We keep hearing from people who run a business or the family paperwork from a spare room. They want their files locked away, their books within reach, and something that looks like furniture and not an office cabinet. So I'd like a wooden home-office bookcase: two locking file drawers at the bottom, open shelves above. Many will buy the drawer part first and add the shelves a year later, so it has to work and look finished on its own. Some will stand several in a row, so the sides must butt up cleanly. Plan on 1,500 a year.

Keep it within 960 mm wide, 600 mm deep including handles, and 2,100 mm high. The top of the drawer part should be no higher than 920 mm, so a printer can sit there. The whole thing empty should stay under 125 kg. Drawers must take standard hanging folders, both letter (rails 308 mm apart) and legal (384 mm), with 240 mm free below the rails' tops. A full drawer is about 40 kg, and every folder has to come out clear of the top. When locked, a drawer should stand a 200 N pull. Shelves get 20 kg of books each and shouldn't sag more than 3 mm.

Safety matters most. With one drawer right out and full, and nothing on the shelves, it must stay on its feet without being fixed to anything, with or without the shelf part. People will also yank on it and children will climb, so a wall fixing has to come with it. Old floors are uneven: allow 10 mm at each foot. The rooms are heated, dry in winter and damp in summer, and nothing may split or jam.

## Design

**Folders set the width, and the drawers set the danger**

The drawer part has to stand alone, so I make two cases: a base with the drawers, and an open hutch that uses the base's top as its floor. One tall case would be stiffer, but nobody could buy half of it.

Two drawers side by side would keep the base low. At the full 960 mm, with three 45 mm posts, 13.1 mm for each slide and 15 mm drawer walls, each would be 356 mm wide inside. A legal folder facing the front needs 384; facing the side, it needs a longer drawer, which tips the base harder. Stacked drawers in an 864 mm case are 718 mm wide inside, so I stack them.

Letter folders hang on two fixed rails that run across the drawer, 308 mm apart. For legal folders, two loose cross bars hook over those rails and slide to 384 mm.

Every folder must clear the top, which projects 18 mm at the front. A 400 mm full-extension slide brings the rear file rail 20 mm past that edge. A 350 mm slide would leave it underneath. I size for 45 kg of files, as people overfill drawers. With about 11 kg of drawer that makes 56 kg, against 68 kg for a pair of heavy 45 mm slides.

**Staying on its feet**

The front feet's edge lies 6 mm behind the case front. With a drawer right out, its files hang 0.20 m ahead of that edge: 440 N × 0.20 m = 88 N m, plus the drawer itself. The base alone is too light at the back to hold this. The feet can't move ahead of the case, and the brief rules out relying on the wall, so I add weight low at the rear. A steel flat of 760 × 100 × 45 mm weighs 26.8 kg and gives 263 N × 0.436 m = 115 N m. I estimate that about 76 N m is then left in the worst state of the base alone. At 30 mm thick only about 39 N m would be left, or 55 N of pull at the top knobs; without the steel it would tip.

A second loaded drawer right out would use up that reserve, so a bought interlock goes on the left end. Whichever drawer is drawn out throws a bar by 16 mm, and the bar's gate stops the other: the upper at 179 mm, the lower at 65 mm.

Each case has two webbing straps at the back for hard pulls and climbing. With the hutch on, its pair goes to the wall; the base alone uses its own. Straps 150 mm long on the upper rear rail, as in the hutch, would let the base alone tilt about 8° before they came taut. So its straps are 60 mm long and sit on the rear edge of the top, 806 mm up. At 3° of tilt their fixed ends are 36 mm below the wall screws and 48 mm in front of them: √(36² + 48²) = 60 mm, and they are taut. Their line then passes 0.40 m from the front feet's edge, so two straps of 900 N hold 1,800 N × 0.40 m = 720 N m. A child of 50 kg on the front of an open drawer brings 490 N × 0.41 m = 201 N m.

**Frames that carry, panels that stay put**

Each end is a frame of posts and rails round a plywood panel. A solid panel this wide would swell and shrink with the seasons; plywood hardly does. The posts, front rails and trim are ash, 45 mm wide at the posts, planed and sawn to length. Tongues of 10.8 mm sit in 11 mm grooves, so one groove width serves posts and rails. Fluted 8 × 30 dowels join the cross rails to the posts.

The slides need a face flush with the posts, 20 mm in from the panel. Ash bearers 27 mm thick fill that space and sit 7 mm deep in housings across the panel, so the load rests on a ledge and not on glue alone.

Tops are 18 mm plywood tongued into solid rims 40 mm high. They project only at the front; the sides are flush, so units can stand in a row.

The shelves are 18 mm plywood, housed 7 mm into the hutch's end panels. With 25 kg over the 814 mm span, and 7,000 MPa for the plywood, the sag is 5 × 250 × 814³ / (384 × 7,000 × 213,000) = 1.2 mm. Fixed shelves also tie the ends together; the buyer loses adjustment.

The hutch drops over four studs in the base's top and slides back 12 mm, so that keyhole plates hook under their heads. Two tie plates across the rear joint keep it there. On a base that stands alone the studs would be 5 mm proud of the top, and if they were left out their 2.8 mm holes would show. So the top goes out unbored, and the studs come with the hutch and a drilling template. The buyer drills the four holes; the model shows them drilled, as it has the hutch on.

**Drawers, locks and handles**

The boxes are 15 mm plywood, dovetailed at the back. Sliding dovetails hold the front, so a pull goes into the sides through a shaped joint. The fronts are 18 mm plywood with an 8 mm moulded frame. A false rail makes the upper front look like two shallow drawers.

The file rails are 20 × 5 round-edge flat in S355. Half the files on one rail give 220 × 718 / 8 = 19,700 N mm, about 70 MPa and under 2 mm of sag. They also stop the folders when the drawer stops. The same 220 N sideways as well brings the total to about 315 MPa, still under the yield of 355.

I design the locks for 220 N. The cam is 4 mm S355, and at its square hole the stress is 220 × 46.5 / (17.7 × 4² / 6) = 217 MPa. It rises 9.5 mm into a strike on the rail above. The strike's front strip, 10.5 × 1.5 mm along a 74 mm slot, sees 220 × 74 / 8 / (1.5 × 10.5² / 6) = 74 MPa, against about 140 for DC01.

At 1,500 units a year we need 6,000 knobs and 9,000 roses, enough for zinc dies. There is only one pull per unit, so it is bent from 10 mm steel rod. Strikes, cams, tie plates and cross bars are laser-cut, which needs no tooling. Slides, locks, interlock, keyhole fittings, straps, glides, dowels and screws are bought.

**Putting it together**

Each end is glued up first and its bearers are added. The cross rails and dust panel go into one end, the other end closes them, and then moulding and top follow. The cases are sprayed before any hardware goes on. The counterweight, strikes, interlock and slides go in while the back is open; the back is screwed on last, then the straps. The drawers are built complete and run in, the upper first, with the interlock's bar set by hand for each. At the buyer's home the four holes are drilled and the studs screwed in. The hutch is set on the base and pushed back, and the tie plates are screwed on from behind. The cabinet is then moved to the wall and levelled, and the hutch's straps are fixed.

**Check against the brief**

One change asked for below is not in the model yet, and it holds up the release: slides that also bear a climbing child.

- Size: met. 864 mm wide, 1,880 mm high, and 528 mm deep from the pull to the heads of the strap screws. Those heads hold the case 7 mm off the wall.
- Drawer part 920 mm high at most: met, 835 mm.
- Drawer part on its own: met. It works, and its top has no studs or holes until the hutch comes. The keyhole slots give the studs only 0.75 mm of play either way, so drilling by hand with the template must be tried out.
- Mass under 125 kg: not yet certain. I estimate about 119 kg; that leaves only 6 kg, so a sample must be weighed.
- Units in a row: met, nothing projects at the sides.
- Folders: met. 308 and 384 mm; 246 mm free below the rails' tops, 244 mm at mid-span under load.
- 40 kg a drawer, folders clear of the top: met.
- Lock at 200 N: met by calculation for cam and strike; the bought lock and the cam's screw are to be tested.
- Shelves: met, 1.2 mm at 25 kg when new. With the shelf's own 4 kg or so, and a creep factor of 1.8 for plywood indoors, it becomes 1.2 × 29 / 25 × 1.8 = 2.5 mm, against 3 mm.
- Standing free with one full drawer out: met by estimate, to be tested. The reserve on the base alone is still small: 76 N m is about 110 N of pull at the top knobs, 0.70 m up. The empty hutch's weight lies behind the front feet's edge, so it adds to the reserve. Against hard pulls and climbing, the wall fixing must still be fitted.
- Wall fixing: supplied, to be tested. The straps come taut only after about 2° of tilt with the hutch and about 3° on the base alone, where they show above the top's rear edge.
- Children climbing on a drawer: missed for now. The slides are rated for files, not for a person. A full drawer leaves only 12 kg of that rating, and a child of 50 kg brings the load to 106 kg. So a pair rated for more than that must replace these, and be chosen by an overload test with a child's weight on the drawer's front. Such slides are usually about 19 mm thick, not 12.7, so the drawer boxes must then become about 13 mm narrower.
- Uneven floor: met, each glide turns out 12 mm.
- Seasons: plywood panels throughout; to be tested in a climate room.

Two compromises remain. The second drawer can still open part of the way, and the top row of the hutch opens only 279 mm under the frieze, against 305 mm for the rows below.

design.py (build123d, millimetres) builds the pieces and their assembly, and ends with product, the parts list, where each made piece names the folder of its shop programs. Part 1 of 2:

FILE: design.py
"""Lateral file base with two locking drawers, and the open hutch that stands on it."""
from build123d import *


LEFT, RIGHT = SIDES = (-1, 1)
HANDS = {LEFT: "left", RIGHT: "right"}
X, Y, Z = Vector(1, 0, 0), Vector(0, 1, 0), Vector(0, 0, 1)
FOOTED = (Align.CENTER, Align.CENTER, Align.MIN)
HUNG = (Align.CENTER, Align.CENTER, Align.MAX)

# Cases
WIDTH, DEPTH, HEIGHT, BASE_H = 864, 490, 1880, 835
POST, REAR_POST, EASE = 45, 50, 2
INNER = WIDTH / 2 - POST  # half of the opening between the posts
REAR_Y = DEPTH - REAR_POST
GLIDE_H = 6  # under the case, with the levelling glides screwed home
SOLID = "ash"
PLY, THIN_PLY = 18, 6
FIT = 0.2  # play of a glued joint
END_PLAY = 0.6  # of a sawn length that lies between two faces
RECESS = 7  # of a panel behind its frame
GROOVE_W, GROOVE_D, TONGUE_L = PLY - RECESS, 12, 11.5
TONGUE_T = GROOVE_W - FIT
CORNER_R, CORNER_GAP = 5, 1  # notches that pass round a post

# Tops: a flush panel tongued into a solid rim
TOP_T, OVERHANG, NOSING = 40, 18, 22
TOP_Y = NOSING - OVERHANG
RIM_L = DEPTH - TOP_Y
TOP_GROOVE = (TOP_T - PLY, TOP_T - PLY + GROOVE_W)
TOP_PANEL_W = 2 * (INNER + TONGUE_L)
RIM = [(0, 0), (POST - 1, 0), (POST, 1), (POST, TOP_T - EASE), (POST - EASE, TOP_T), (0, TOP_T)]
TOP_DOWELS, HUTCH_STUDS = (-150, 150), (-120, 120)  # from the rim's middle
FOOT = {"base": GLIDE_H, "hutch": BASE_H}
HEAD = {"base": BASE_H - TOP_T, "hutch": HEIGHT - TOP_T}
POST_L = {case: HEAD[case] - FOOT[case] for case in FOOT}

# Ends: frame and panel, flush inside
END_T, END_L = RECESS + PLY, REAR_Y - POST
END_X = WIDTH / 2 - END_T / 2
SILL = 145
END_RAILS = {"base": (SILL - GLIDE_H, 48), "hutch": (45, 80)}  # heights of the lower and the upper rail
PANEL_Z = {case: FOOT[case] + END_RAILS[case][0] for case in FOOT}
PANEL_H = {case: POST_L[case] - sum(END_RAILS[case]) for case in FOOT}
HOUSING_D = RECESS  # housings for shelves and bearers
RIM_SHIFT = TOP_Y + RIM_L / 2 - POST - END_L / 2  # from an end rail's middle to the rim's
UPPER_DOWELS = [RIM_SHIFT + y for y in TOP_DOWELS]

# Keyhole plates under the hutch: pushed back, it hooks under four studs in the base's top, and the tie plates keep it there
KEYHOLE_L, KEYHOLE_W, KEYHOLE_T, KEYHOLE_HOLES, KEYHOLE_WAY, KEYHOLE_PLAY = 60, 16, 2, 46, 12, 1.5
STUD_D, STUD_L, STUD_PILOT, STUD_NECK, STUD_HEAD, POCKET_W, POCKET_D = 4, 20, 2.8, 5, 10, 12, 7
KEYHOLES = [RIM_SHIFT + y + KEYHOLE_WAY / 2 for y in HUTCH_STUDS]
KEYHOLE_SCREWS = [(0, y + dy, KEYHOLE_T) for y in KEYHOLES for dy in (-KEYHOLE_HOLES / 2, KEYHOLE_HOLES / 2)]

# Levelling glides: standard M8 studs in T-nuts; a flat spanner of 24 turns them out by up to 12
M8, GLIDE_FLATS, GLIDE_STUD = 8, 24, 25
NUT_D, NUT_L, NUT_FLANGE, NUT_T = 10, 11, 22, 1.5

# Rails across the cases: depth, height, and (y, z) of the two dowels at each end
DOWEL_D, DOWEL_L, DOWEL_HOLE = 8, 30, 18
DRAWER_RAIL_H, REAR_RAIL_H = 22, 45
RAIL_T, DRAWER_RAIL_D = 20, 50
PLINTH_H, FRIEZE_H = END_RAILS["base"][0], END_RAILS["hutch"][1]
PLINTH = (RAIL_T, PLINTH_H, [(RAIL_T / 2, PLINTH_H / 2 + z) for z in (-30, 30)])
RAILS = {
    "Plinth rail": PLINTH,
    "Rear plinth rail": PLINTH,
    "Drawer rail": (DRAWER_RAIL_D, DRAWER_RAIL_H, [(POST / 2 + y, DRAWER_RAIL_H / 2) for y in (-10, 10)]),
    "Rear rail": (RAIL_T, REAR_RAIL_H, [(RAIL_T / 2, REAR_RAIL_H / 2 + z) for z in (-10, 10)]),
    "Frieze": (RAIL_T, FRIEZE_H, [(RAIL_T / 2, FRIEZE_H / 2 + z) for z in (-20, 20)]),
}
OPENING = (HEAD["base"] - SILL) / 2 - DRAWER_RAIL_H
SILLS = {"upper": SILL + OPENING + DRAWER_RAIL_H, "lower": SILL}
REAR_RAIL_Y = DEPTH - THIN_PLY - RAIL_T
POST_Y = {"front": 0, "rear": REAR_Y}
GLIDE_Y = {"front": 18, "rear": 26}  # from the post's front face
POST_DEPTH = {"front": POST, "rear": REAR_POST}
FRAMES = {  # the rails between each pair of posts: copy, y, z
    ("base", "front"): [("Plinth rail-1", 0, GLIDE_H), ("Drawer rail-1", 0, SILLS["upper"] + OPENING),
                        ("Drawer rail-2", 0, SILL + OPENING)],
    ("base", "rear"): [("Rear plinth rail-1", REAR_RAIL_Y, GLIDE_H), ("Rear rail-1", REAR_RAIL_Y, HEAD["base"] - REAR_RAIL_H)],
    ("hutch", "front"): [("Frieze-1", 0, HEAD["hutch"] - FRIEZE_H)],
    ("hutch", "rear"): [("Rear rail-2", REAR_RAIL_Y, BASE_H), ("Rear rail-3", REAR_RAIL_Y, HEAD["hutch"] - REAR_RAIL_H)],
}
DOWELS = [(case, row, rail, y + dy, z + dz) for (case, row), rails in FRAMES.items()
          for rail, y, z in rails for dy, dz in RAILS[rail[:-2]][2]]
DUST_Z, DUST_GROOVE = 115, 8  # from the plinth's foot
DUST_Y = (RAIL_T - DUST_GROOVE + 0.5, REAR_RAIL_Y + DUST_GROOVE - 0.5)

# Counterweight inside the rear plinth rail: it balances the one loaded drawer that the interlock lets right out
WEIGHT_L, WEIGHT_H, WEIGHT_T, WEIGHT_Z = 760, 100, 45, 57
WEIGHT_SCREWS = (-330, -110, 110, 330)
M6, M6_CORE, M6_CLEAR, M6_HEAD, M6_DEPTH, WEIGHT_SCREW_L = 6, 5, 6.6, 13.44, 12, 30

# Trim and shelves
BASE_MOULD_Z, BASE_MOULD = 65, [(0, 0), (0, 57), (-5, 57), (-5, 51), (-OVERHANG, 28), (-OVERHANG, 0)]
BEAD_T, BEAD_H = 8, 16
SHELF_GAP, SHELF_Y = 305, 28
SHELF_Z = [BASE_H + SHELF_GAP + k * (SHELF_GAP + PLY) for k in range(2)]
SHELF_W, SHELF_D = WIDTH - 2 * (END_T - HOUSING_D) - END_PLAY, DEPTH - THIN_PLY - POST - END_PLAY
DUST_NOTCHES = [(POST + CORNER_GAP - DUST_Y[0], -1), (REAR_Y - CORNER_GAP - DUST_Y[0], 1)]
SHELF_NOTCHES = [(END_L - CORNER_GAP, 1)]

# Backs, tie plates and their screws
SCREW_D, PILOT, CLEAR, SCREW_HEAD = 3.5, 2.5, 4, 7
PAN_L, LONG_PAN_L, CSK_L = 13, 19, 20
BACK_PILOT = CSK_L - THIN_PLY + 1
REBATE = 22
BACK_W = 2 * (INNER + REBATE) - 1
RAIL_SCREWS, POST_SCREWS, POST_MARGIN = (-300, 0, 300), 4, 130
TIE_W, TIE_T, TIE_HOLES = 18, 1.5, TOP_T + 50
TIE_X, TIE_Z = INNER + (POST + REBATE) / 2, BASE_H - TOP_T / 2

# Wall straps on the hutch's upper rear rail and on the rear edge of the base's top, at the standard stud spacing of 406.
# The base's are short, so that they come taut early when it stands alone.
# They hang as delivered; the user swings them up past the top and screws them to the wall
STRAP_X, STRAP_L, STRAP_W, STRAP_T, EYELET_D, EYELET_T = (-203, 203), {"base": 60, "hutch": 150}, 25, 1.5, 15, 3
STRAP_SCREW_D, STRAP_SCREW_L, STRAP_PILOT, STRAP_CLEAR = 4.8, 25, 3.4, 5.5
STRAP_DEPTH = STRAP_SCREW_L - EYELET_T - THIN_PLY + 1

# Drawer fronts
OUT = {"upper": 178, "lower": 394}
GAP = 2.5
FRONT_W, FRONT_H = 2 * (INNER - GAP), OPENING - 2 * GAP
MOULD_W, MOULD_T = 22, 8
MOULD = [(0, 0), (MOULD_W, 0), (MOULD_W, 3), (14, 6.5), (14, MOULD_T), (1.5, MOULD_T), (0, 6.5)]
FRONT_T = MOULD_T + PLY
FIELD_H = (FRONT_H - DRAWER_RAIL_H) / 2
FIELDS = [("upper", 0, FIELD_H), ("upper", FRONT_H - FIELD_H, FIELD_H), ("lower", 0, FRONT_H)]  # drawer, foot, height

# Slides: standard 45 mm full-extension ball-bearing slide, 400 long, for a side space of 12.7 to 13.5.
# The heavy gauge bears 68 kg a pair: 45 kg of files and a drawer of 11
SLIDE_L, SLIDE_H, SLIDE_T = 400, 45, 1.5
SLIDE_GAP = 13.1  # the slide is 12.7 thick and its mounting tabs take up the rest; drawn filling the space
SLIDE_Y, SLIDE_Z = FRONT_T + 1, 160
SLIDE_HOLES = (40, 200, 360)
MIDDLE_Y, BALL_D, BALL_AT, BALL_PITCH = (17, SLIDE_L - 17), 4, (8.5, 13.3), 14
TAB, TAB_Z, LEVER_Z = 3, (4.5, 9), (9.5, 14)
LEVER_X, LEVER_PIVOT, LEVER_TAIL = (2.9, 4.3), 20, 60  # pivot and tail ahead of the hook
PAD_Y, PAD_L, PAD_W, PAD_H, PAD_HOLES = 316, 116, 44, 7, 80  # the drawer channel's rear bracket, which takes two more screws
BEARER_T = POST - END_T + HOUSING_D
BEARER_SCREWS = [(0, SLIDE_Y + y - POST - END_L / 2, 0) for y in SLIDE_HOLES]
HOUSINGS = {"base": (SLIDE_H, [z + SLIDE_Z - SLIDE_H / 2 for z in sorted(SILLS.values())]), "hutch": (PLY, SHELF_Z)}

# Drawer boxes
BOX_T, BOX_H, BOX_L, BOX_Z = 15, 270, SLIDE_L + 2, 5
BOX_X = INNER - SLIDE_GAP - BOX_T  # half of the inside width
SIDE_L = BOX_L - BOX_T
BOTTOM_Z, BOTTOM_GROOVE, BOTTOM_LAP = 10, 6, 5.5
BOX_BACK_Z = BOTTOM_Z + THIN_PLY
BOTTOM_SCREWS, BRACE_W = (-250, -80, 80, 250), 60
DOVE_D, DOVE_DEPTH, DOVE_ANGLE = 14, 8, 14
FRONT_TAIL_H, TAIL_PITCH, TAILS = BOX_H - 15, 24, 10
TAIL_Z = [(BOX_H + BOX_BACK_Z) / 2 + (k - (TAILS - 1) / 2) * TAIL_PITCH for k in range(TAILS)]
FILE_T, FILE_H, FILE_EDGE, FILE_DROP = 5, 20, 2.4, 8  # the rails also stop the files when the drawer stops
FILE_SEAT = FILE_T + 0.6  # room for both coats
LETTER, LEGAL = 308, 384  # standard rail spacings of hanging folders
FILE_Y = [25 + k * LETTER for k in range(2)]
SOCKET_X = BOX_X + BOX_T / 2
SOCKET_TOP = BOX_Z - GAP + FRONT_TAIL_H
FRONT_GROOVE = BOX_Z - GAP + BOTTOM_Z
SIDE_SCREWS = [(SLIDE_Y - FRONT_T + y, SLIDE_Z - BOX_Z) for y in SLIDE_HOLES]
PAD_Z = SLIDE_Z - BOX_Z - (SLIDE_H + PAD_W) / 2
PAD_SCREWS = [(PAD_Y + s * PAD_HOLES / 2, PAD_Z) for s in SIDES]
FILE_Z = BOX_H - FILE_DROP - FILE_H

# Cross bars hook over both file rails and slide to any spacing: set for legal folders above, parked at the side below
CROSS_L, CROSS_T, CROSS_RISE = LETTER + 6, 3, 5
CROSS_X = {"upper": [s * LEGAL / 2 for s in SIDES], "lower": [x - BOX_X for x in (3, 8)]}

# Handles: M4 screws, the pull on the standard centres of 224
KNOB_D, KNOB_H, KNOB_X, KNOB_RIM, STEM_D = 32, 20, 255, 12, 10
ROSE_D, ROSE_H, ROSE_SEAT, WALL = 26, 6, 4, 2.5
PULL_CENTRES, PULL_LEG = 224, 15
PULL_R = 1.5 * STEM_D  # the rod's tightest bend
M4, M4_CORE, M4_CLEAR, M4_DEPTH, HANDLE_SCREW_L = 4, 3.3, 5, 10, 30
WASHER_D, WASHER_T, CAM_WASHER_T = 12, 1, 1.6
HANDLES = {"upper": [(s * KNOB_X, z) for z in (FIELD_H / 2, FRONT_H - FIELD_H / 2) for s in SIDES],
           "lower": [(s * PULL_CENTRES / 2, FRONT_H / 2) for s in SIDES]}

# Locks: cam lock for the standard double-D hole of 19 x 16
LOCK_D, LOCK_FACE, LOCK_Z, PLUG_D = 19, 22, FRONT_H - 44, 13
LOCK_FLATS, LOCK_PLAY, LOCK_L, SQUARE, SQUARE_L = 16, 0.6, 25, 6, 2
CAM_SEAT = LOCK_L + 0.5  # the plug's shoulder, behind the front's face
CAM_T, CAM_W, CAM_REACH, CAM_HOLE, CAM_SCREW_L = 4, 24, 44, SQUARE + 0.3, 10  # for a pull of 220 N
STRIKE_L, STRIKE_W, STRIKE_T, STRIKE_HOLES, STRIKE_Y = 104, 22, 1.5, 88, 32
SLOT_L, SLOT_W, SLOT_D, SLOT_Y = 74, CAM_T + 4, 12, MOULD_T + CAM_SEAT + CAM_T / 2

# Interlock, on the left end between the slides. The clip of the drawer that is drawn out runs through a slanted gate and
# throws the bar, down for the lower drawer and up for the upper. The other gate then stands out of line and stops the other
# drawer's clip while that drawer's load is still over the feet. Closing throws the bar back. Bar and guide
CLIP_L, CLIP_W, CLIP_T, CLIP_BOSS, CLIP_H, CLIP_HOLES = 46, 28, 2.5, 22, 12, 34
GATE_Y, GATE_L, GATE_W, GATE_GAP, GATE_JAWS, RAMP_L, THROW = 92, 80, CLIP_BOSS + 1, 6, (-23, 32), 68, 16
OVERRUN = 2  # of the bar past its outer detents, so that a gate can follow a drawer that hangs low or high
UPPER_RUN = 179  # as far as its gate; the lower drawer meets its own at 65
CLIP_AT = {"upper": (UPPER_RUN - FRONT_T + GATE_Y + (GATE_L + CLIP_BOSS) / 2, 45),
           "lower": (182, 220)}  # y from the front's back, z from the box's foot
CLIP_SCREWS = {d: [(y, z + s * CLIP_HOLES / 2) for s in SIDES] for d, (y, z) in CLIP_AT.items()}
GATE_Z = {d: SILLS[d] + BOX_Z + z for d, (_, z) in CLIP_AT.items()}
BAR_Z, BAR_W, BAR_NECK, BAR_X = (GATE_Z["lower"] - 10, GATE_Z["upper"] + 10), 18, 10, (2, 5, 8)
GUIDE_W, GUIDE_T, GUIDE_H, GUIDE_END, GUIDE_HOLES = 50, 1.5, 7, 25, 36
GUIDE_SCREWS = [(GATE_Y + s * GUIDE_HOLES / 2, z) for z in (GATE_Z["lower"] + 30, GATE_Z["upper"] + 25) for s in SIDES]
GUIDE_PILOTS = [(PLY, y - POST - END_L / 2, z - PANEL_Z["base"]) for y, z in GUIDE_SCREWS]


# Features that many pieces share
def block(xs, ys, zs, mode=Mode.ADD):
    with Locations((min(xs), min(ys), min(zs))):
        Box(*[abs(b - a) for a, b in (xs, ys, zs)], align=Align.MIN, mode=mode)


def both(size):
    return -size / 2, size / 2


def drill(points, into, d, depth, countersink=None):
    with Locations(*[Plane(p, z_dir=-into) for p in points]):
        if countersink:
            CounterSinkHole(d / 2, countersink / 2, depth, counter_sink_angle=90)
        else:
            Hole(d / 2, depth)


def dovetail(plane, length, play=0, mode=Mode.ADD):
    """A round-ended dovetail, drawn at its wide end."""
    with BuildSketch(plane) as wide_end:
        SlotCenterToCenter(length, DOVE_D - play)
    extrude(wide_end.sketch, DOVE_DEPTH, taper=DOVE_ANGLE, mode=mode)


def make_strip(length, depth, height, ease=0):
    """Planed stock along x, from y = 0 and z = 0."""
    with BuildPart() as strip:
        block(both(length), (0, depth), (0, height))
        if ease:
            fillet(strip.edges().filter_by(Axis.X), ease)
    return strip.part


def make_notched(width, depth, thickness, notches):
    """A plywood panel whose corners pass round the posts; a notch is (y, the way to the near edge)."""
    with BuildPart() as panel:
        with BuildSketch():
            Rectangle(width, depth, align=(Align.CENTER, Align.MIN))
            with Locations(*[(s * (INNER - CORNER_GAP + POST), y + way * POST) for y, way in notches for s in SIDES]):
                RectangleRounded(2 * POST, 2 * POST, CORNER_R, mode=Mode.SUBTRACT)
        extrude(amount=thickness)
    return panel.part


# Posts: origin at the foot, on the inner and the front face
def post_dowels(case, row):
    return [(0, y - POST_Y[row], z - FOOT[case]) for c, r, _, y, z in DOWELS if (c, r) == (case, row)]


def post_screws(case):
    pitch = (POST_L[case] - 2 * POST_MARGIN) / (POST_SCREWS - 1)
    return [round(POST_MARGIN + k * pitch) for k in range(POST_SCREWS)]


def tie_screw(case):
    return TIE_Z + (TIE_HOLES if case == "hutch" else -TIE_HOLES) / 2 - FOOT[case]


def make_post(case, row, side):
    depth, length = POST_DEPTH[row], POST_L[case]
    groove_x = [side * (END_X - INNER + x) for x in both(GROOVE_W)]
    with BuildPart() as post:
        block((0, side * POST), (0, depth), (0, length))
        fillet(post.edges().filter_by(Axis.Z), EASE)
        block(groove_x, (depth - GROOVE_D, depth) if row == "front" else (0, GROOVE_D), (0, length), Mode.SUBTRACT)
        drill(post_dowels(case, row), side * X, DOWEL_D, DOWEL_HOLE)
        if case == "base":
            drill([(side * POST / 2, GLIDE_Y[row], 0)], Z, NUT_D, GLIDE_STUD + 1)
        if row == "rear":
            block((0, side * REBATE), (depth - THIN_PLY, depth), (0, length), Mode.SUBTRACT)
            drill([(side * REBATE / 2, depth - THIN_PLY, z) for z in post_screws(case)], -Y, PILOT, BACK_PILOT)
            drill([(side * (TIE_X - INNER), depth, tie_screw(case))], -Y, PILOT, LONG_PAN_L)
    return post.part


def make_end_rail(case, upper):
    """Along y, centred; stub tenons at both ends and a groove on the edge toward the panel."""
    height = END_RAILS[case][upper]
    with BuildPart() as rail:
        block(both(END_T), both(END_L), (0, height))
        fillet(rail.edges().filter_by(Axis.Y), EASE / 2)
        block(both(TONGUE_T), both(END_L + 2 * TONGUE_L), (0, height))
        block(both(GROOVE_W), both(DEPTH), (0, GROOVE_D) if upper else (height - GROOVE_D, height), Mode.SUBTRACT)
        if upper:
            drill([(0, y, height) for y in UPPER_DOWELS], -Z, DOWEL_D, DOWEL_HOLE)
        elif case == "hutch":
            with BuildSketch(), Locations(*[(0, y) for y in KEYHOLES]):  # recesses for the keyhole plates
                SlotOverall(KEYHOLE_L + END_PLAY, KEYHOLE_W + END_PLAY, rotation=90)
            extrude(amount=KEYHOLE_T, mode=Mode.SUBTRACT)
            with BuildSketch(), Locations(*[(0, y) for y in KEYHOLES]):  # room for the studs' heads
                SlotCenterToCenter(KEYHOLE_WAY, POCKET_W, rotation=90)
            extrude(amount=POCKET_D, mode=Mode.SUBTRACT)
            drill(KEYHOLE_SCREWS, Z, PILOT, CSK_L - 1)
    return rail.part


def make_end_panel(case):
    """Outer face on x = 0; rebated all round and housed across on the inner face."""
    height, (housing, levels) = PANEL_H[case], HOUSINGS[case]
    with BuildPart() as panel:
        block((0, TONGUE_T), both(END_L + 2 * TONGUE_L), (-TONGUE_L, height + TONGUE_L))
        block((0, PLY), both(END_L), (0, height))
        for z in levels:
            foot = z - PANEL_Z[case]
            block((PLY - HOUSING_D, PLY), both(END_L), (foot, foot + housing + FIT), Mode.SUBTRACT)
        if case == "base":  # both ends are bored alike; the left one takes the interlock
            drill(GUIDE_PILOTS, -X, PILOT, PAN_L - 1)
    return panel.part


def make_bearer():
    """Slide face on x = 0, centred on the slide."""
    with BuildPart() as bearer:
        block((-BEARER_T, 0), both(END_L - END_PLAY), both(SLIDE_H))
        drill(BEARER_SCREWS, -X, PILOT, LONG_PAN_L)
    return bearer.part


def rail_dowels(kind, side):
    return [(side * INNER, y, z) for y, z in RAILS[kind][2]]


def make_rail(kind):
    depth, height, _ = RAILS[kind]
    with BuildPart() as rail:
        add(make_strip(2 * INNER, depth, height, EASE / 2))
        for side in SIDES:
            drill(rail_dowels(kind, side), -side * X, DOWEL_D, DOWEL_HOLE)
        if PLINTH is RAILS[kind]:  # groove for the dust panel
            ys = (0, DUST_GROOVE) if kind == "Rear plinth rail" else (depth - DUST_GROOVE, depth)
            block(both(WIDTH), ys, (DUST_Z, DUST_Z + THIN_PLY + FIT), Mode.SUBTRACT)
        if kind.startswith("Rear"):
            drill([(x, depth, REAR_RAIL_H / 2) for x in RAIL_SCREWS], -Y, PILOT, BACK_PILOT)
        if kind == "Rear rail":
            drill([(x, depth, REAR_RAIL_H / 2) for x in STRAP_X], -Y, STRAP_PILOT, STRAP_DEPTH)
        if kind == "Rear plinth rail":
            drill([(x, depth, WEIGHT_Z) for x in WEIGHT_SCREWS], -Y, M6_CLEAR, depth + 1, M6_HEAD)
        if kind == "Drawer rail":  # recess for the strike, and mortise for the lock's cam
            with BuildSketch(Plane((0, STRIKE_Y, 0))):
                SlotOverall(STRIKE_L + END_PLAY, STRIKE_W + END_PLAY)
            extrude(amount=STRIKE_T, mode=Mode.SUBTRACT)
            with BuildSketch(Plane((0, SLOT_Y, 0))):
                SlotOverall(SLOT_L, SLOT_W)
            extrude(amount=SLOT_D, mode=Mode.SUBTRACT)
            drill([(x, STRIKE_Y, STRIKE_T) for x in both(STRIKE_HOLES)], Z, PILOT, PAN_L)
    return rail.part

def make_dust_panel():
    return make_notched(WIDTH - 2 * END_T - END_PLAY, DUST_Y[1] - DUST_Y[0], THIN_PLY, DUST_NOTCHES)


def make_shelf():
    return make_notched(SHELF_W, SHELF_D, PLY, SHELF_NOTCHES)


def make_shelf_edge():
    return make_strip(2 * INNER - END_PLAY, POST - SHELF_Y, PLY, EASE / 2)


def make_bead():
    return make_strip(WIDTH, BEAD_T, BEAD_H, EASE)


def make_base_moulding():
    with BuildPart() as moulding:
        with BuildSketch(Plane.YZ):
            Polygon(*BASE_MOULD, align=None)
        extrude(amount=WIDTH / 2, both=True)
    return moulding.part


def back_screws(case):
    return ([(s * (INNER + REBATE / 2), z) for s in SIDES for z in post_screws(case)]
            + [(x, z) for z in (REAR_RAIL_H / 2, POST_L[case] - REAR_RAIL_H / 2) for x in RAIL_SCREWS])


def strap_screws(case):
    above = (TOP_T - PLY) / 2 if case == "base" else -REAR_RAIL_H / 2  # the top's rear batten, or the upper rear rail
    return [(x, 0, POST_L[case] + above) for x in STRAP_X]

def make_back(case):
    with BuildPart() as back:
        block(both(BACK_W), (-THIN_PLY, 0), (0, POST_L[case]))
        drill([(x, 0, z) for x, z in back_screws(case)], -Y, CLEAR, THIN_PLY + 1, SCREW_HEAD)
        if case == "hutch":
            drill(strap_screws(case), -Y, STRAP_CLEAR, THIN_PLY)
    return back.part


# Tops: z = 0 is the underside of each piece
def make_top_panel():
    with BuildPart() as panel:
        block(both(TOP_PANEL_W), (-TONGUE_L, RIM_L), (0, TONGUE_T))
        block(both(2 * INNER), (0, RIM_L), (0, PLY))
    return panel.part


def make_top_rim(case):
    with BuildPart() as rim:
        with BuildSketch(Plane.XZ):
            Polygon(*RIM, align=None)
        extrude(amount=RIM_L / 2, both=True)
        block((0, GROOVE_D), both(RIM_L), TOP_GROOVE, Mode.SUBTRACT)
        drill([(END_X - INNER, y, 0) for y in TOP_DOWELS], Z, DOWEL_D, DOWEL_HOLE)
        if case == "base":
            # Drilled by the buyer, through the hutch's template: the top goes out unbored
            drill([(END_X - INNER, y, TOP_T) for y in HUTCH_STUDS], -Z, STUD_PILOT, STUD_L + 1)
    return rim.part


def make_nosing():
    with BuildPart() as nosing:
        block(both(WIDTH), (-NOSING, 0), (0, TOP_T))
        fillet(nosing.edges().group_by(Axis.Y)[0], EASE)
        with BuildSketch(Plane.XZ), Locations((0, sum(TOP_GROOVE) / 2)):
            SlotCenterToCenter(TOP_PANEL_W, GROOVE_W)
        extrude(amount=GROOVE_D, mode=Mode.SUBTRACT)
    return nosing.part


def make_top_batten():
    """All are bored alike; the rear one of the base takes the straps."""
    with BuildPart() as batten:
        add(make_strip(2 * INNER - END_PLAY, POST, TOP_T - PLY))
        drill([(x, POST, (TOP_T - PLY) / 2) for x in STRAP_X], -Y, STRAP_PILOT, STRAP_DEPTH + THIN_PLY)
    return batten.part


# Drawers. Fronts and what is fixed to them lie flat: the show face on z = 0, y up the front
def make_front(drawer):
    with BuildPart() as front:
        block(both(FRONT_W), (0, FRONT_H), (-PLY, 0))
        for side in SIDES:  # sliding dovetail sockets, open at the foot
            dovetail(Plane((side * SOCKET_X, SOCKET_TOP / 2, DOVE_DEPTH - PLY), Y, -Z), SOCKET_TOP, mode=Mode.SUBTRACT)
            dovetail(Plane((side * SOCKET_X, 0, DOVE_DEPTH - PLY), Y, -Z), DOVE_D, mode=Mode.SUBTRACT)
        block(both(2 * SOCKET_X), (FRONT_GROOVE, FRONT_GROOVE + THIN_PLY + FIT), (-PLY, BOTTOM_GROOVE - PLY), Mode.SUBTRACT)
        drill(HANDLES[drawer], -Z, M4_CLEAR, PLY)
        with BuildSketch(Plane((0, LOCK_Z, 0))) as lock_hole:
            Circle((LOCK_D + LOCK_PLAY) / 2)
            Rectangle(LOCK_FLATS + LOCK_PLAY, 2 * LOCK_D, mode=Mode.INTERSECT)
            fillet(lock_hole.vertices(), CORNER_R)
        extrude(amount=-PLY, mode=Mode.SUBTRACT)
    return front.part


def make_moulding(length):
    with BuildPart() as strip:
        with BuildSketch(Plane.YZ):
            Polygon(*MOULD, align=None)
        extrude(amount=length / 2, both=True)
        for side in SIDES:  # mitres
            split(bisect_by=Plane((side * length / 2, 0, 0), z_dir=(side, 1, 0)), keep=Keep.BOTTOM)
    return strip.part


def make_false_rail():
    return make_strip(FRONT_W, DRAWER_RAIL_H, MOULD_T, EASE / 2)


def make_drawer_side(side, clip_screws=()):
    """Origin at the foot, on the inner face and the front shoulder."""
    xs, ys = (0, side * BOX_T), (-DOVE_DEPTH, SIDE_L + DOVE_DEPTH)
    with BuildPart() as wall:
        block(xs, (0, SIDE_L), (0, BOX_H))
        dovetail(Plane((side * BOX_T / 2, ys[0], 0), Z, Y), 2 * FRONT_TAIL_H, FIT)
        for z in TAIL_Z:
            dovetail(Plane((side * (DOVE_D + BOX_T) / 2, ys[1], z), X, -Y), BOX_T, FIT)
        with BuildSketch(Plane.XZ), Locations((side * BOX_T / 2, BOX_H / 2)):  # the blank, its long edges eased
            RectangleRounded(BOX_T, BOX_H, EASE / 2)
        extrude(amount=DEPTH, both=True, mode=Mode.INTERSECT)
        block((0, side * BOTTOM_GROOVE), ys, (BOTTOM_Z, BOX_BACK_Z + FIT), Mode.SUBTRACT)
        with BuildSketch(Plane.YZ), Locations(*[(y, BOX_H) for y in FILE_Y]):  # seats of the file rails
            SlotOverall(2 * (BOX_H - FILE_Z), FILE_SEAT, rotation=90)
        extrude(amount=side * BOTTOM_GROOVE, mode=Mode.SUBTRACT)
        drill([(side * BOX_T, y, z) for y, z in (*SIDE_SCREWS, *PAD_SCREWS, *clip_screws)], -side * X, PILOT, PAN_L - 1)
    return wall.part


def make_drawer_back():
    """Inner face on y = 0; z from the box's foot."""
    with BuildPart() as back:
        block(both(2 * (BOX_X + BOX_T)), (0, BOX_T), (BOX_BACK_Z, BOX_H))
        fillet(back.edges().filter_by(Axis.X), EASE / 2)
        for side in SIDES:
            for z in TAIL_Z:
                dovetail(Plane((side * (BOX_X + (DOVE_D + BOX_T) / 2), DOVE_DEPTH, z), X, -Y), BOX_T, mode=Mode.SUBTRACT)
        drill([(x, BOX_T / 2, BOX_BACK_Z) for x in BOTTOM_SCREWS], Z, PILOT, BACK_PILOT)
    return back.part


def make_drawer_bottom():
    with BuildPart() as bottom:
        block(both(2 * (BOX_X + BOTTOM_LAP)), (-BOTTOM_LAP, BOX_L), (0, THIN_PLY))
        drill([(x, BOX_L - BOX_T / 2, 0) for x in BOTTOM_SCREWS], Z, CLEAR, THIN_PLY + 1, SCREW_HEAD)
    return bottom.part


def make_brace():
    return make_strip(BOX_L, BRACE_W, BOTTOM_Z)


def make_file_rail():
    return make_strip(2 * (BOX_X + BOTTOM_LAP), FILE_T, FILE_H, FILE_EDGE)  # round-edge flat bar


def make_cross_bar():
    with BuildPart() as bar:
        with BuildSketch():
            SlotCenterToCenter(CROSS_L, FILE_H)
            with Locations(*[(x, -CROSS_RISE) for x in both(LETTER)]):
                Rectangle(FILE_SEAT, FILE_H, mode=Mode.SUBTRACT)
        extrude(amount=CROSS_T)
    return bar.part


# Hardware
def make_knob(tapped=True):
    """A domed cap, hollow underneath, on a tapered stem."""
    r, stem, lip = KNOB_D / 2, STEM_D / 2, KNOB_RIM - 3
    with BuildPart() as knob:
        with BuildSketch(Plane.XZ) as section:
            with BuildLine():
                Polyline((2, KNOB_H), (0, KNOB_H), (0, 0), (stem, 0), (stem + 0.5, KNOB_H - 4), (r - 4.5, KNOB_RIM + 2), (r - 3.5, lip), (r - 2, lip))
                RadiusArc((r - 2, lip), (r, KNOB_RIM), -5)
                RadiusArc((r, KNOB_RIM), (r - 4.5, KNOB_H - 2), -8)
                RadiusArc((r - 4.5, KNOB_H - 2), (2, KNOB_H), -25)
            make_face()
            fillet(section.vertices().filter_by(lambda v: stem < v.X <= r - 4.5 and KNOB_RIM < v.Y < KNOB_H - 3), 1.5)
        revolve()
        Cone(1.6, 1.35, KNOB_H - 4.5, align=FOOTED, mode=Mode.SUBTRACT)  # cored
        if tapped:
            drill([(0, 0, 0)], Z, M4, M4_DEPTH)
    return knob.part


def make_rose():
    """A domed foot, hollow underneath, with a seat for the knob's stem or the pull's leg."""
    r, seat = ROSE_D / 2, STEM_D / 2 + 0.5
    with BuildPart() as rose:
        with BuildSketch(Plane.XZ) as section:
            with BuildLine():
                Polyline((seat + 1.5, ROSE_H), (seat + 0.2, ROSE_H), (seat, ROSE_SEAT), (M4_CLEAR / 2, ROSE_SEAT), (M4_CLEAR / 2 - 0.2, 0),
                         (seat - 0.5, 0), (seat, WALL), (r - 4, WALL), (r - 2, 0), (r, 0), (r - 0.1, 1.5))
                RadiusArc((r - 0.1, 1.5), (seat + 1.5, ROSE_H), -8)
            make_face()
            fillet(section.vertices().filter_by(lambda v: v.X >= seat and WALL <= v.Y <= ROSE_SEAT), 0.5)
        revolve()
    return rose.part


def make_pull():
    half, reach = PULL_CENTRES / 2, PULL_LEG + PULL_R
    with BuildPart() as pull:
        with BuildLine(Plane.XZ):
            FilletPolyline((-half, 0), (-half, reach), (half, reach), (half, 0), radius=PULL_R)
        with BuildSketch(), Locations((-half, 0)):
            Circle(STEM_D / 2)
        sweep()
        drill([(x, 0, 0) for x in both(PULL_CENTRES)], Z, M4, M4_DEPTH)
    return pull.part


def make_strike():
    with BuildPart() as strike:
        with BuildSketch():
            SlotOverall(STRIKE_L, STRIKE_W)
            with Locations((0, SLOT_Y - STRIKE_Y)):
                SlotOverall(SLOT_L, SLOT_W, mode=Mode.SUBTRACT)
        extrude(amount=STRIKE_T)
        drill([(x, 0) for x in both(STRIKE_HOLES)], Z, CLEAR, STRIKE_T)
    return strike.part


def make_lock_cam():
    with BuildPart() as cam:
        with BuildSketch():
            SlotCenterToCenter(CAM_REACH, CAM_W)
            with Locations((-CAM_REACH / 2, 0)):
                Rectangle(CAM_HOLE, CAM_HOLE, mode=Mode.SUBTRACT)
        extrude(amount=CAM_T)
    return cam.part


def make_counterweight():
    """Rear face on y = 0, centred."""
    with BuildPart() as weight:
        block(both(WEIGHT_L), (-WEIGHT_T, 0), both(WEIGHT_H))
        drill([(x, 0, 0) for x in WEIGHT_SCREWS], -Y, M6, M6_DEPTH)
    return weight.part


def make_tie_plate():
    with BuildPart() as plate:
        with BuildSketch():
            SlotCenterToCenter(TIE_HOLES, TIE_W)
        extrude(amount=TIE_T)
        drill([(x, 0) for x in both(TIE_HOLES)], Z, CLEAR, TIE_T)
    return plate.part


# Bought parts. Slide channels run along y; x = 0 is the drawer's side
def make_channel(half_section, start, end):
    with BuildPart() as channel:
        with BuildSketch(Plane.XZ.offset(-end)):
            Polygon(*half_section, *[(x, -z) for x, z in reversed(half_section)], align=None)
        extrude(amount=end - start, dir=-Y)
    return channel.part


def make_drawer_channel():
    h, t = SLIDE_H / 2, SLIDE_T
    with BuildPart() as channel:
        add(make_channel([(0, h), (9.5, h), (9.5, h - 3), (9.5 - t, h - 3), (9.5 - t, h - t), (t, h - t)], 0, SLIDE_L))
        block((t, 5.8), (MIDDLE_Y[0] - TAB, MIDDLE_Y[0]), both(26))  # stop when shut
        drill([(0, y, 0) for y in SLIDE_HOLES], X, CLEAR, t)
    return channel.part


def make_pad():
    """A pressed bracket, welded under the drawer channel."""
    with BuildPart() as pad:
        with BuildSketch():
            RectangleRounded(PAD_L, PAD_W, 2 * SLIDE_T)
        extrude(amount=PAD_H)
        offset(amount=-SLIDE_T, openings=pad.faces().sort_by(Axis.Z)[-1])
        drill([(x, 0) for x in both(PAD_HOLES)], Z, CLEAR, SLIDE_T)
    return pad.part


def make_release_lever():
    """Its hook stops the drawer behind the middle channel's front tab. The tail then lies open ahead of that channel,
    and a finger rocks the hook clear."""
    hook, (low, high) = MIDDLE_Y[0] + TAB + SLIDE_L / 2, LEVER_Z
    with BuildPart() as lever:
        with BuildSketch(Plane.YZ.offset(LEVER_X[0])), Locations((hook, low - 0.5)):
            Polygon((-LEVER_TAIL, -11), (-35, -11), (-28, -5), (15, -5), (15, 0), (3, high - low), (0, high - low), (0, 0), (-LEVER_TAIL, 0), align=None)
        extrude(amount=LEVER_X[1] - LEVER_X[0])
        with BuildSketch(Plane.YZ.offset(SLIDE_T)), Locations((hook - LEVER_PIVOT, low - 3)):  # rivet
            Circle(2)
        extrude(amount=LEVER_X[0] - SLIDE_T)
    return lever.part


def make_middle_channel():
    h, t, (front, rear) = SLIDE_H / 2 - SLIDE_T - 0.1, SLIDE_T, MIDDLE_Y
    with BuildPart() as channel:
        add(make_channel([(4.6, 16), (t + 0.1, 18), (t + 0.1, h), (9.4 - t, h), (9.4 - t, 17), (11, 17), (11, 15), (4.6 + t, 15)], front, rear))
        with BuildSketch(Plane.YZ), Locations((125, 0), (265, 0)):  # windows for the screwdriver
            SlotCenterToCenter(70, 10)
        extrude(amount=SLIDE_GAP, mode=Mode.SUBTRACT)
        block((2.6, 4.6), (front, front + TAB), LEVER_Z)
        block((4.6 + t, 11), (rear - TAB, rear), TAB_Z)
        with Locations(*[(BALL_AT[0], SLIDE_L / 2 + k * BALL_PITCH, s * BALL_AT[1]) for k in range(-12, 13) for s in SIDES]):
            Sphere(BALL_D / 2)
    return channel.part


def make_case_channel():
    web = SLIDE_GAP - SLIDE_T
    with BuildPart() as channel:
        add(make_channel([(SLIDE_GAP, 12.5), (6.4, 12.5), (6.4, 10), (web, 10)], 0, SLIDE_L))
        for y in MIDDLE_Y[1], MIDDLE_Y[1] - 2 * TAB - SLIDE_L / 2:  # stops of the middle channel
            block((6.4, web), (y, y + TAB), TAB_Z)
        drill([(BALL_AT[0], 0, s * BALL_AT[1]) for s in SIDES], Y, BALL_D + 0.1, SLIDE_L)  # raceways
        drill([(SLIDE_GAP, y, 0) for y in SLIDE_HOLES], -X, CLEAR, SLIDE_T)
    return channel.part


def make_clip():
    """An oval flange with a round boss."""
    with BuildPart() as clip:
        with BuildSketch():
            SlotOverall(CLIP_L, CLIP_W, rotation=90)
        extrude(amount=CLIP_T)
        Cylinder(CLIP_BOSS / 2, CLIP_H, align=FOOTED)
        fillet(clip.edges().group_by(Axis.Z)[-1], 1)
        drill([(0, y) for y in both(CLIP_HOLES)], Z, CLEAR, CLIP_T)
    return clip.part


# The interlock's bar and guide: x = 0 is the end panel's inner face, z is from the floor, with both drawers shut
def make_interlock_bar():
    face = POST - END_T + SLIDE_GAP  # the drawer's side
    with BuildPart() as bar:
        block(BAR_X[:2], both(BAR_W), BAR_Z)
        block(BAR_X[1:], both(BAR_NECK), BAR_Z)
        for z, way in zip(GATE_Z.values(), (-1, 1)):
            block((BAR_X[2], face - GATE_GAP), both(GATE_L), [z + way * jaw for jaw in GATE_JAWS])
            with BuildSketch(Plane.YZ.offset(face - CLIP_H - 1)):
                with BuildLine():
                    Polyline((GATE_L, z), (RAMP_L / 2, z), (-RAMP_L / 2, z + way * THROW), (-GATE_L, z + way * THROW))
                    offset(amount=GATE_W / 2)
                make_face()
            extrude(amount=CLIP_H, dir=X, mode=Mode.SUBTRACT)
    return bar.part


def make_interlock_guide():
    """A closed T-slot on a flange; its sprung detent holds the bar up, down or midway."""
    ends, way = [(BAR_Z[0] - more, BAR_Z[1] + more) for more in (GUIDE_END, THROW + OVERRUN)]
    with BuildPart() as guide:
        block((0, GUIDE_T), both(GUIDE_W), ends)
        block((0, GUIDE_H), both(BAR_W + 6), ends)
        block((BAR_X[0] - FIT, BAR_X[1] + FIT), both(BAR_W + 2 * FIT), way, Mode.SUBTRACT)
        block((BAR_X[1], GUIDE_H), both(BAR_NECK + 2 * FIT), way, Mode.SUBTRACT)
        drill([(0, y - GATE_Y, z) for y, z in GUIDE_SCREWS], X, CLEAR, GUIDE_T)
    return guide.part


def make_lock_body():
    with BuildPart() as body:
        Cylinder(LOCK_FACE / 2, 2.5, align=FOOTED)
        chamfer(body.edges().group_by(Axis.Z)[-1], 1.5)
        with BuildSketch():
            Circle(LOCK_D / 2)
            Rectangle(LOCK_FLATS, 2 * LOCK_D, mode=Mode.INTERSECT)
        extrude(amount=-LOCK_L)
        Hole(PLUG_D / 2 + 0.05)
    return body.part


def make_lock_plug():
    with BuildPart() as plug:
        Cylinder(PLUG_D / 2, 2.5, align=FOOTED)
        Cylinder(PLUG_D / 2, CAM_SEAT, align=HUNG)
        Box(SQUARE, SQUARE, CAM_SEAT + SQUARE_L, align=HUNG)
        Box(2, 8, 30, mode=Mode.SUBTRACT)  # keyway
        drill([(0, 0, -CAM_SEAT - SQUARE_L)], Z, M4, 8)
    return plug.part


def make_lock_nut():
    with BuildPart() as nut:
        with BuildSketch():
            RegularPolygon(11, 6, major_radius=False)
            Circle(LOCK_D / 2, mode=Mode.SUBTRACT)
        extrude(amount=-4)
    return nut.part


def make_washer(thickness):
    with BuildPart() as washer:
        Cylinder(WASHER_D / 2, thickness, align=HUNG)
        Hole(M4 / 2 + 0.15)
    return washer.part


def make_pan_screw(d, length, head_d, head_h):
    with BuildPart() as screw:
        Cylinder(head_d / 2, head_h, align=FOOTED)
        fillet(screw.edges().group_by(Axis.Z)[-1], head_h / 2)
        Cylinder(d / 2, length, align=HUNG)
    return screw.part


def make_countersunk_screw(d, length, head_d):
    with BuildPart() as screw:
        Cone(d / 2, head_d / 2, (head_d - d) / 2, align=HUNG)
        Cylinder(d / 2, length, align=HUNG)
    return screw.part


def make_dowel():
    with BuildPart() as dowel:
        Cylinder(DOWEL_D / 2 - 0.05, DOWEL_L)  # the flutes that hold the glue are drawn as play
        chamfer(dowel.edges().filter_by(GeomType.CIRCLE), 1)
    return dowel.part


def make_glide():
    with BuildPart() as glide:
        with BuildSketch(Plane.XY.offset(-GLIDE_H)):
            RegularPolygon(GLIDE_FLATS / 2, 6, major_radius=False)
        extrude(amount=GLIDE_H - NUT_T)
        with Locations((0, 0, -NUT_T)):
            Cylinder(M8 / 2, GLIDE_STUD, align=FOOTED)
    return glide.part


def make_glide_nut():
    """Without the four prongs that it drives into the wood."""
    with BuildPart() as nut:
        Cylinder(NUT_FLANGE / 2, NUT_T, align=HUNG)
        Cylinder(NUT_D / 2, NUT_L, align=FOOTED)
        Hole(M8 / 2)
    return nut.part

def make_keyhole_plate():
    with BuildPart() as plate:
        with BuildSketch():
            SlotOverall(KEYHOLE_L, KEYHOLE_W, rotation=90)
            SlotCenterToCenter(KEYHOLE_WAY, STUD_NECK + KEYHOLE_PLAY, rotation=90, mode=Mode.SUBTRACT)
            with Locations((0, KEYHOLE_WAY / 2)):
                Circle((STUD_HEAD + KEYHOLE_PLAY) / 2, mode=Mode.SUBTRACT)
        extrude(amount=KEYHOLE_T)
        drill([(0, y) for y in both(KEYHOLE_HOLES)], Z, CLEAR, KEYHOLE_T, SCREW_HEAD)
    return plate.part


def make_stud():
    with BuildPart() as stud:
        Cylinder(STUD_D / 2, STUD_L, align=HUNG)
        Cylinder(STUD_NECK / 2, KEYHOLE_T + FIT, align=FOOTED)
        with Locations((0, 0, KEYHOLE_T + FIT)):
            Cylinder(STUD_HEAD / 2, 3, align=FOOTED)
    return stud.part


def make_strap(length):
    """Webbing with an eyelet at each end; origin at the fixed one."""
    with BuildPart() as strap:
        with BuildSketch(), Locations((length / 2, 0)):
            SlotCenterToCenter(length, STRAP_W)
        extrude(amount=STRAP_T)
        with Locations((0, 0), (length, 0)):
            Cylinder(EYELET_D / 2, EYELET_T, align=FOOTED)
            Hole(STRAP_CLEAR / 2)
    return strap.part


# Places
def facing(point, way):
    return Location(Plane(point, z_dir=way))


def at_drawer(drawer, x=0, y=0, z=0):
    """From the box's foot, behind the front."""
    return Pos(x, FRONT_T - OUT[drawer] + y, SILLS[drawer] + BOX_Z + z)


def on_front(drawer, x=0, y=0, z=0):
    return Pos(0, MOULD_T - OUT[drawer], SILLS[drawer] + GAP) * Rot(90, 0, 0) * Pos(x, y, z)


def on_side(drawer, side, y, z, out=0):
    return at_drawer(drawer, side * (BOX_X + BOX_T + out), y, z) * Location(Plane((0, 0, 0), side * Y, side * X))


def at_slide(drawer, side, share):
    """A channel that has run this share of the drawer's way."""
    return Pos(side * (INNER - SLIDE_GAP), SLIDE_Y - share * OUT[drawer], SILLS[drawer] + SLIDE_Z) * Rot(0, 90 - 90 * side, 0)

def at_post(case, row, side):
    return Pos(side * INNER, POST_Y[row], FOOT[case])


def at_end(side, z, x=END_X):
    return Pos(side * x, POST + END_L / 2, z)


def at_rails(kind):
    return [Pos(0, y, z) for rails in FRAMES.values() for rail, y, z in rails if rail[:-2] == kind]


def copies(piece, places):
    return [place * piece for place in places]


if __name__ == "__main__":
    CASES, DRAWERS = list(FOOT), list(SILLS)
    SLIDES = [(d, s) for d in DRAWERS for s in SIDES]
    HANDLE_AT = [(d, x, y) for d in DRAWERS for x, y in HANDLES[d]]
    CAMS = [on_front(d, 0, LOCK_Z, -CAM_SEAT - CAM_T) for d in DRAWERS]
    WEIGHT = Pos(0, REAR_RAIL_Y, GLIDE_H + WEIGHT_Z)
    GLIDES = [at_post("base", row, s) * Pos(s * POST / 2, y) for row, y in GLIDE_Y.items() for s in SIDES]
    STRAPS = [Pos(0, DEPTH, FOOT[c]) * Location(Plane(p, -Z, Y)) for c in CASES for p in strap_screws(c)]
    INTERLOCK = Pos(END_T - WIDTH / 2, GATE_Y)
    pan_screw, long_pan_screw = [make_pan_screw(SCREW_D, length, 6.6, 2.9) for length in (PAN_L, LONG_PAN_L)]
    wood_screw, dowel = make_countersunk_screw(SCREW_D, CSK_L, SCREW_HEAD), make_dowel()

    def end_panels(case):
        return [at_end(s, PANEL_Z[case], WIDTH / 2 - RECESS) * Rot(0, 0, 90 + 90 * s) for s in SIDES]

    def top_rims(case):
        return [Pos(s * INNER, TOP_Y + RIM_L / 2, HEAD[case]) * Rot(0, 0, 90 - 90 * s) for s in SIDES]

    def uprights(drawer):
        return [on_front(d, s * FRONT_W / 2, y + h / 2) * Rot(0, 0, 90 * s) for d, y, h in FIELDS if d == drawer for s in SIDES]

    assembly = Compound(children=[
        at_post("base", "front", LEFT) * make_post("base", "front", LEFT),  # Base front post left-1
        at_post("base", "front", RIGHT) * make_post("base", "front", RIGHT),  # Base front post right-1
        at_post("base", "rear", LEFT) * make_post("base", "rear", LEFT),  # Base rear post left-1
        at_post("base", "rear", RIGHT) * make_post("base", "rear", RIGHT),  # Base rear post right-1
        at_post("hutch", "front", LEFT) * make_post("hutch", "front", LEFT),  # Hutch front post left-1
        at_post("hutch", "front", RIGHT) * make_post("hutch", "front", RIGHT),  # Hutch front post right-1
        at_post("hutch", "rear", LEFT) * make_post("hutch", "rear", LEFT),  # Hutch rear post left-1
        at_post("hutch", "rear", RIGHT) * make_post("hutch", "rear", RIGHT),  # Hutch rear post right-1
        *copies(make_end_rail("base", False), [at_end(s, FOOT["base"]) for s in SIDES]),  # Base lower end rail
        *copies(make_end_rail("base", True), [at_end(s, PANEL_Z["base"] + PANEL_H["base"]) for s in SIDES]),  # Base upper end rail
        *copies(make_end_rail("hutch", False), [at_end(s, FOOT["hutch"]) for s in SIDES]),  # Hutch lower end rail
        *copies(make_end_rail("hutch", True), [at_end(s, PANEL_Z["hutch"] + PANEL_H["hutch"]) for s in SIDES]),  # Hutch upper end rail
        *copies(make_end_panel("base"), end_panels("base")),  # Base end panel
        *copies(make_end_panel("hutch"), end_panels("hutch")),  # Hutch end panel
        *copies(make_bearer(), [at_end(s, SILLS[d] + SLIDE_Z, INNER) * Rot(0, 90 + 90 * s, 0) for d, s in SLIDES]),  # Slide bearer
        *copies(make_rail("Plinth rail"), at_rails("Plinth rail")),  # Plinth rail
        *copies(make_rail("Rear plinth rail"), at_rails("Rear plinth rail")),  # Rear plinth rail
        *copies(make_rail("Drawer rail"), at_rails("Drawer rail")),  # Drawer rail
        *copies(make_rail("Rear rail"), at_rails("Rear rail")),  # Rear rail
        *copies(make_rail("Frieze"), at_rails("Frieze")),  # Frieze
        *copies(dowel, [facing((s * INNER, y, z), X) for *_, y, z in DOWELS for s in SIDES]),  # Rail dowel
        Pos(0, DUST_Y[0], GLIDE_H + DUST_Z) * make_dust_panel(),  # Dust panel-1
        WEIGHT * make_counterweight(),  # Counterweight-1
        *copies(make_countersunk_screw(M6, WEIGHT_SCREW_L, M6_HEAD), [WEIGHT * facing((x, RAIL_T, 0), Y) for x in WEIGHT_SCREWS]),  # Weight screw
        Pos(0, 0, BASE_MOULD_Z) * make_base_moulding(),  # Base moulding-1
        Pos(0, -BEAD_T, HEAD["hutch"] - FRIEZE_H) * make_bead(),  # Bead-1
        *copies(make_shelf(), [Pos(0, POST, z) for z in SHELF_Z]),  # Shelf
        *copies(make_shelf_edge(), [Pos(0, SHELF_Y, z) for z in SHELF_Z]),  # Shelf edge
        *copies(make_top_panel(), [Pos(0, TOP_Y, HEAD[c] + TOP_T - PLY) for c in CASES]),  # Top panel
        *copies(make_nosing(), [Pos(0, TOP_Y, HEAD[c]) for c in CASES]),  # Top nosing
        *copies(make_top_rim("base"), top_rims("base")),  # Base top rim
        *copies(make_top_rim("hutch"), top_rims("hutch")),  # Hutch top rim
        *copies(make_top_batten(), [Pos(0, y, HEAD[c]) * Rot(0, 0, turn) for c in CASES for y, turn in ((TOP_Y + POST, 180), (DEPTH - POST, 0))]),  # Top batten
        *copies(dowel, [at_end(s, HEAD[c]) * Pos(0, y) for c in CASES for s in SIDES for y in UPPER_DOWELS]),  # Top dowel
        *copies(make_stud(), [at_end(s, BASE_H) * Pos(0, RIM_SHIFT + y) for s in SIDES for y in HUTCH_STUDS]),  # Hutch stud
        *copies(make_keyhole_plate(), [at_end(s, BASE_H) * Pos(0, y) for s in SIDES for y in KEYHOLES]),  # Keyhole plate
        *copies(wood_screw, [at_end(s, BASE_H) * facing((x, y, 0), -Z) for s in SIDES for x, y, _ in KEYHOLE_SCREWS]),  # Keyhole screw
        Pos(0, DEPTH, FOOT["base"]) * make_back("base"),  # Base back-1
        Pos(0, DEPTH, FOOT["hutch"]) * make_back("hutch"),  # Hutch back-1
        *copies(wood_screw, [facing((x, DEPTH, FOOT[c] + z), Y) for c in CASES for x, z in back_screws(c)]),  # Back screw
        *copies(make_tie_plate(), [Location(Plane((s * TIE_X, DEPTH, TIE_Z), Z, Y)) for s in SIDES]),  # Tie plate
        *copies(long_pan_screw, [facing((s * TIE_X, DEPTH + TIE_T, TIE_Z + z), Y) for s in SIDES for z in both(TIE_HOLES)]),  # Tie screw
        *copies(make_glide(), GLIDES),  # Glide
        *copies(make_glide_nut(), GLIDES),  # Glide nut
        *copies(make_strap(STRAP_L["base"]), STRAPS[:2]),  # Base strap
        *copies(make_strap(STRAP_L["hutch"]), STRAPS[2:]),  # Hutch strap
        *copies(make_pan_screw(STRAP_SCREW_D, STRAP_SCREW_L, 9.1, 4), [at * Pos(0, 0, EYELET_T) for at in STRAPS]),  # Strap screw
        INTERLOCK * make_interlock_guide(),  # Interlock guide-1
        INTERLOCK * Pos(0, 0, -THROW) * make_interlock_bar(),  # Interlock bar-1
        *copies(pan_screw, [INTERLOCK * facing((GUIDE_T, y - GATE_Y, z), X) for y, z in GUIDE_SCREWS]),  # Guide screw
        *copies(make_strike(), [Pos(0, STRIKE_Y, SILLS[d] + OPENING) for d in DRAWERS]),  # Strike
        *copies(pan_screw, [facing((x, STRIKE_Y, SILLS[d] + OPENING), -Z) for d in DRAWERS for x in both(STRIKE_HOLES)]),  # Strike screw
        *copies(make_case_channel(), [at_slide(d, s, 0) for d, s in SLIDES]),  # Slide case channel
        *copies(make_middle_channel(), [at_slide(d, s, 0.5) for d, s in SLIDES]),  # Slide middle channel
        *copies(make_drawer_channel(), [at_slide(d, s, 1) for d, s in SLIDES]),  # Slide drawer channel
        *copies(make_release_lever(), [at_slide(d, s, 1) for d, s in SLIDES]),  # Slide release lever
        *copies(long_pan_screw, [at_slide(d, s, 0) * facing((SLIDE_GAP - SLIDE_T, y, 0), -X) for d, s in SLIDES for y in SLIDE_HOLES]),  # Bearer screw
        *copies(pan_screw, [at_slide(d, s, 1) * facing((SLIDE_T, y, 0), X) for d, s in SLIDES for y in SLIDE_HOLES]),  # Channel screw
        on_front("upper") * make_front("upper"),  # Upper front-1
        on_front("lower") * make_front("lower"),  # Lower front-1
        *copies(make_moulding(FRONT_W), [on_front(d, 0, y + k * h) * Rot(0, 0, 180 * k) for d, y, h in FIELDS for k in (0, 1)]),  # Long moulding
        *copies(make_moulding(FIELD_H), uprights("upper")),  # Short moulding
        *copies(make_moulding(FRONT_H), uprights("lower")),  # Tall moulding
        on_front("upper", 0, FIELD_H) * make_false_rail(),  # False rail-1
        at_drawer("upper", -BOX_X) * make_drawer_side(LEFT, CLIP_SCREWS["upper"]),  # Upper drawer side left-1
        at_drawer("lower", -BOX_X) * make_drawer_side(LEFT, CLIP_SCREWS["lower"]),  # Lower drawer side left-1
        *copies(make_drawer_side(RIGHT), [at_drawer(d, BOX_X) for d in DRAWERS]),  # Drawer side right
        *copies(make_drawer_back(), [at_drawer(d, 0, SIDE_L) for d in DRAWERS]),  # Drawer back
        *copies(make_drawer_bottom(), [at_drawer(d, 0, 0, BOTTOM_Z) for d in DRAWERS]),  # Drawer bottom
        *copies(make_brace(), [at_drawer(d, BRACE_W / 2, BOX_L / 2) * Rot(0, 0, 90) for d in DRAWERS]),  # Bottom brace
        *copies(wood_screw, [at_drawer(d) * facing((x, BOX_L - BOX_T / 2, BOTTOM_Z), -Z) for d in DRAWERS for x in BOTTOM_SCREWS]),  # Bottom screw
        *copies(make_file_rail(), [at_drawer(d, 0, y - FILE_T / 2, FILE_Z) for d in DRAWERS for y in FILE_Y]),  # File rail
        *copies(make_cross_bar(), [at_drawer(d) * Location(Plane((x - CROSS_T / 2, sum(FILE_Y) / 2, FILE_Z + FILE_H / 2 + CROSS_RISE), Y, X)) for d in DRAWERS for x in CROSS_X[d]]),  # Cross bar
        *copies(make_clip(), [on_side(d, LEFT, *CLIP_AT[d]) for d in DRAWERS]),  # Side clip
        *copies(pan_screw, [on_side(d, LEFT, y, z, CLIP_T) for d in DRAWERS for y, z in CLIP_SCREWS[d]]),  # Fitting screw
        *copies(make_pad(), [on_side(d, s, PAD_Y, PAD_Z) for d, s in SLIDES]),  # Side pad

        *copies(pan_screw, [on_side(d, s, y, z, SLIDE_T) for d, s in SLIDES for y, z in PAD_SCREWS]),  # Pad screw
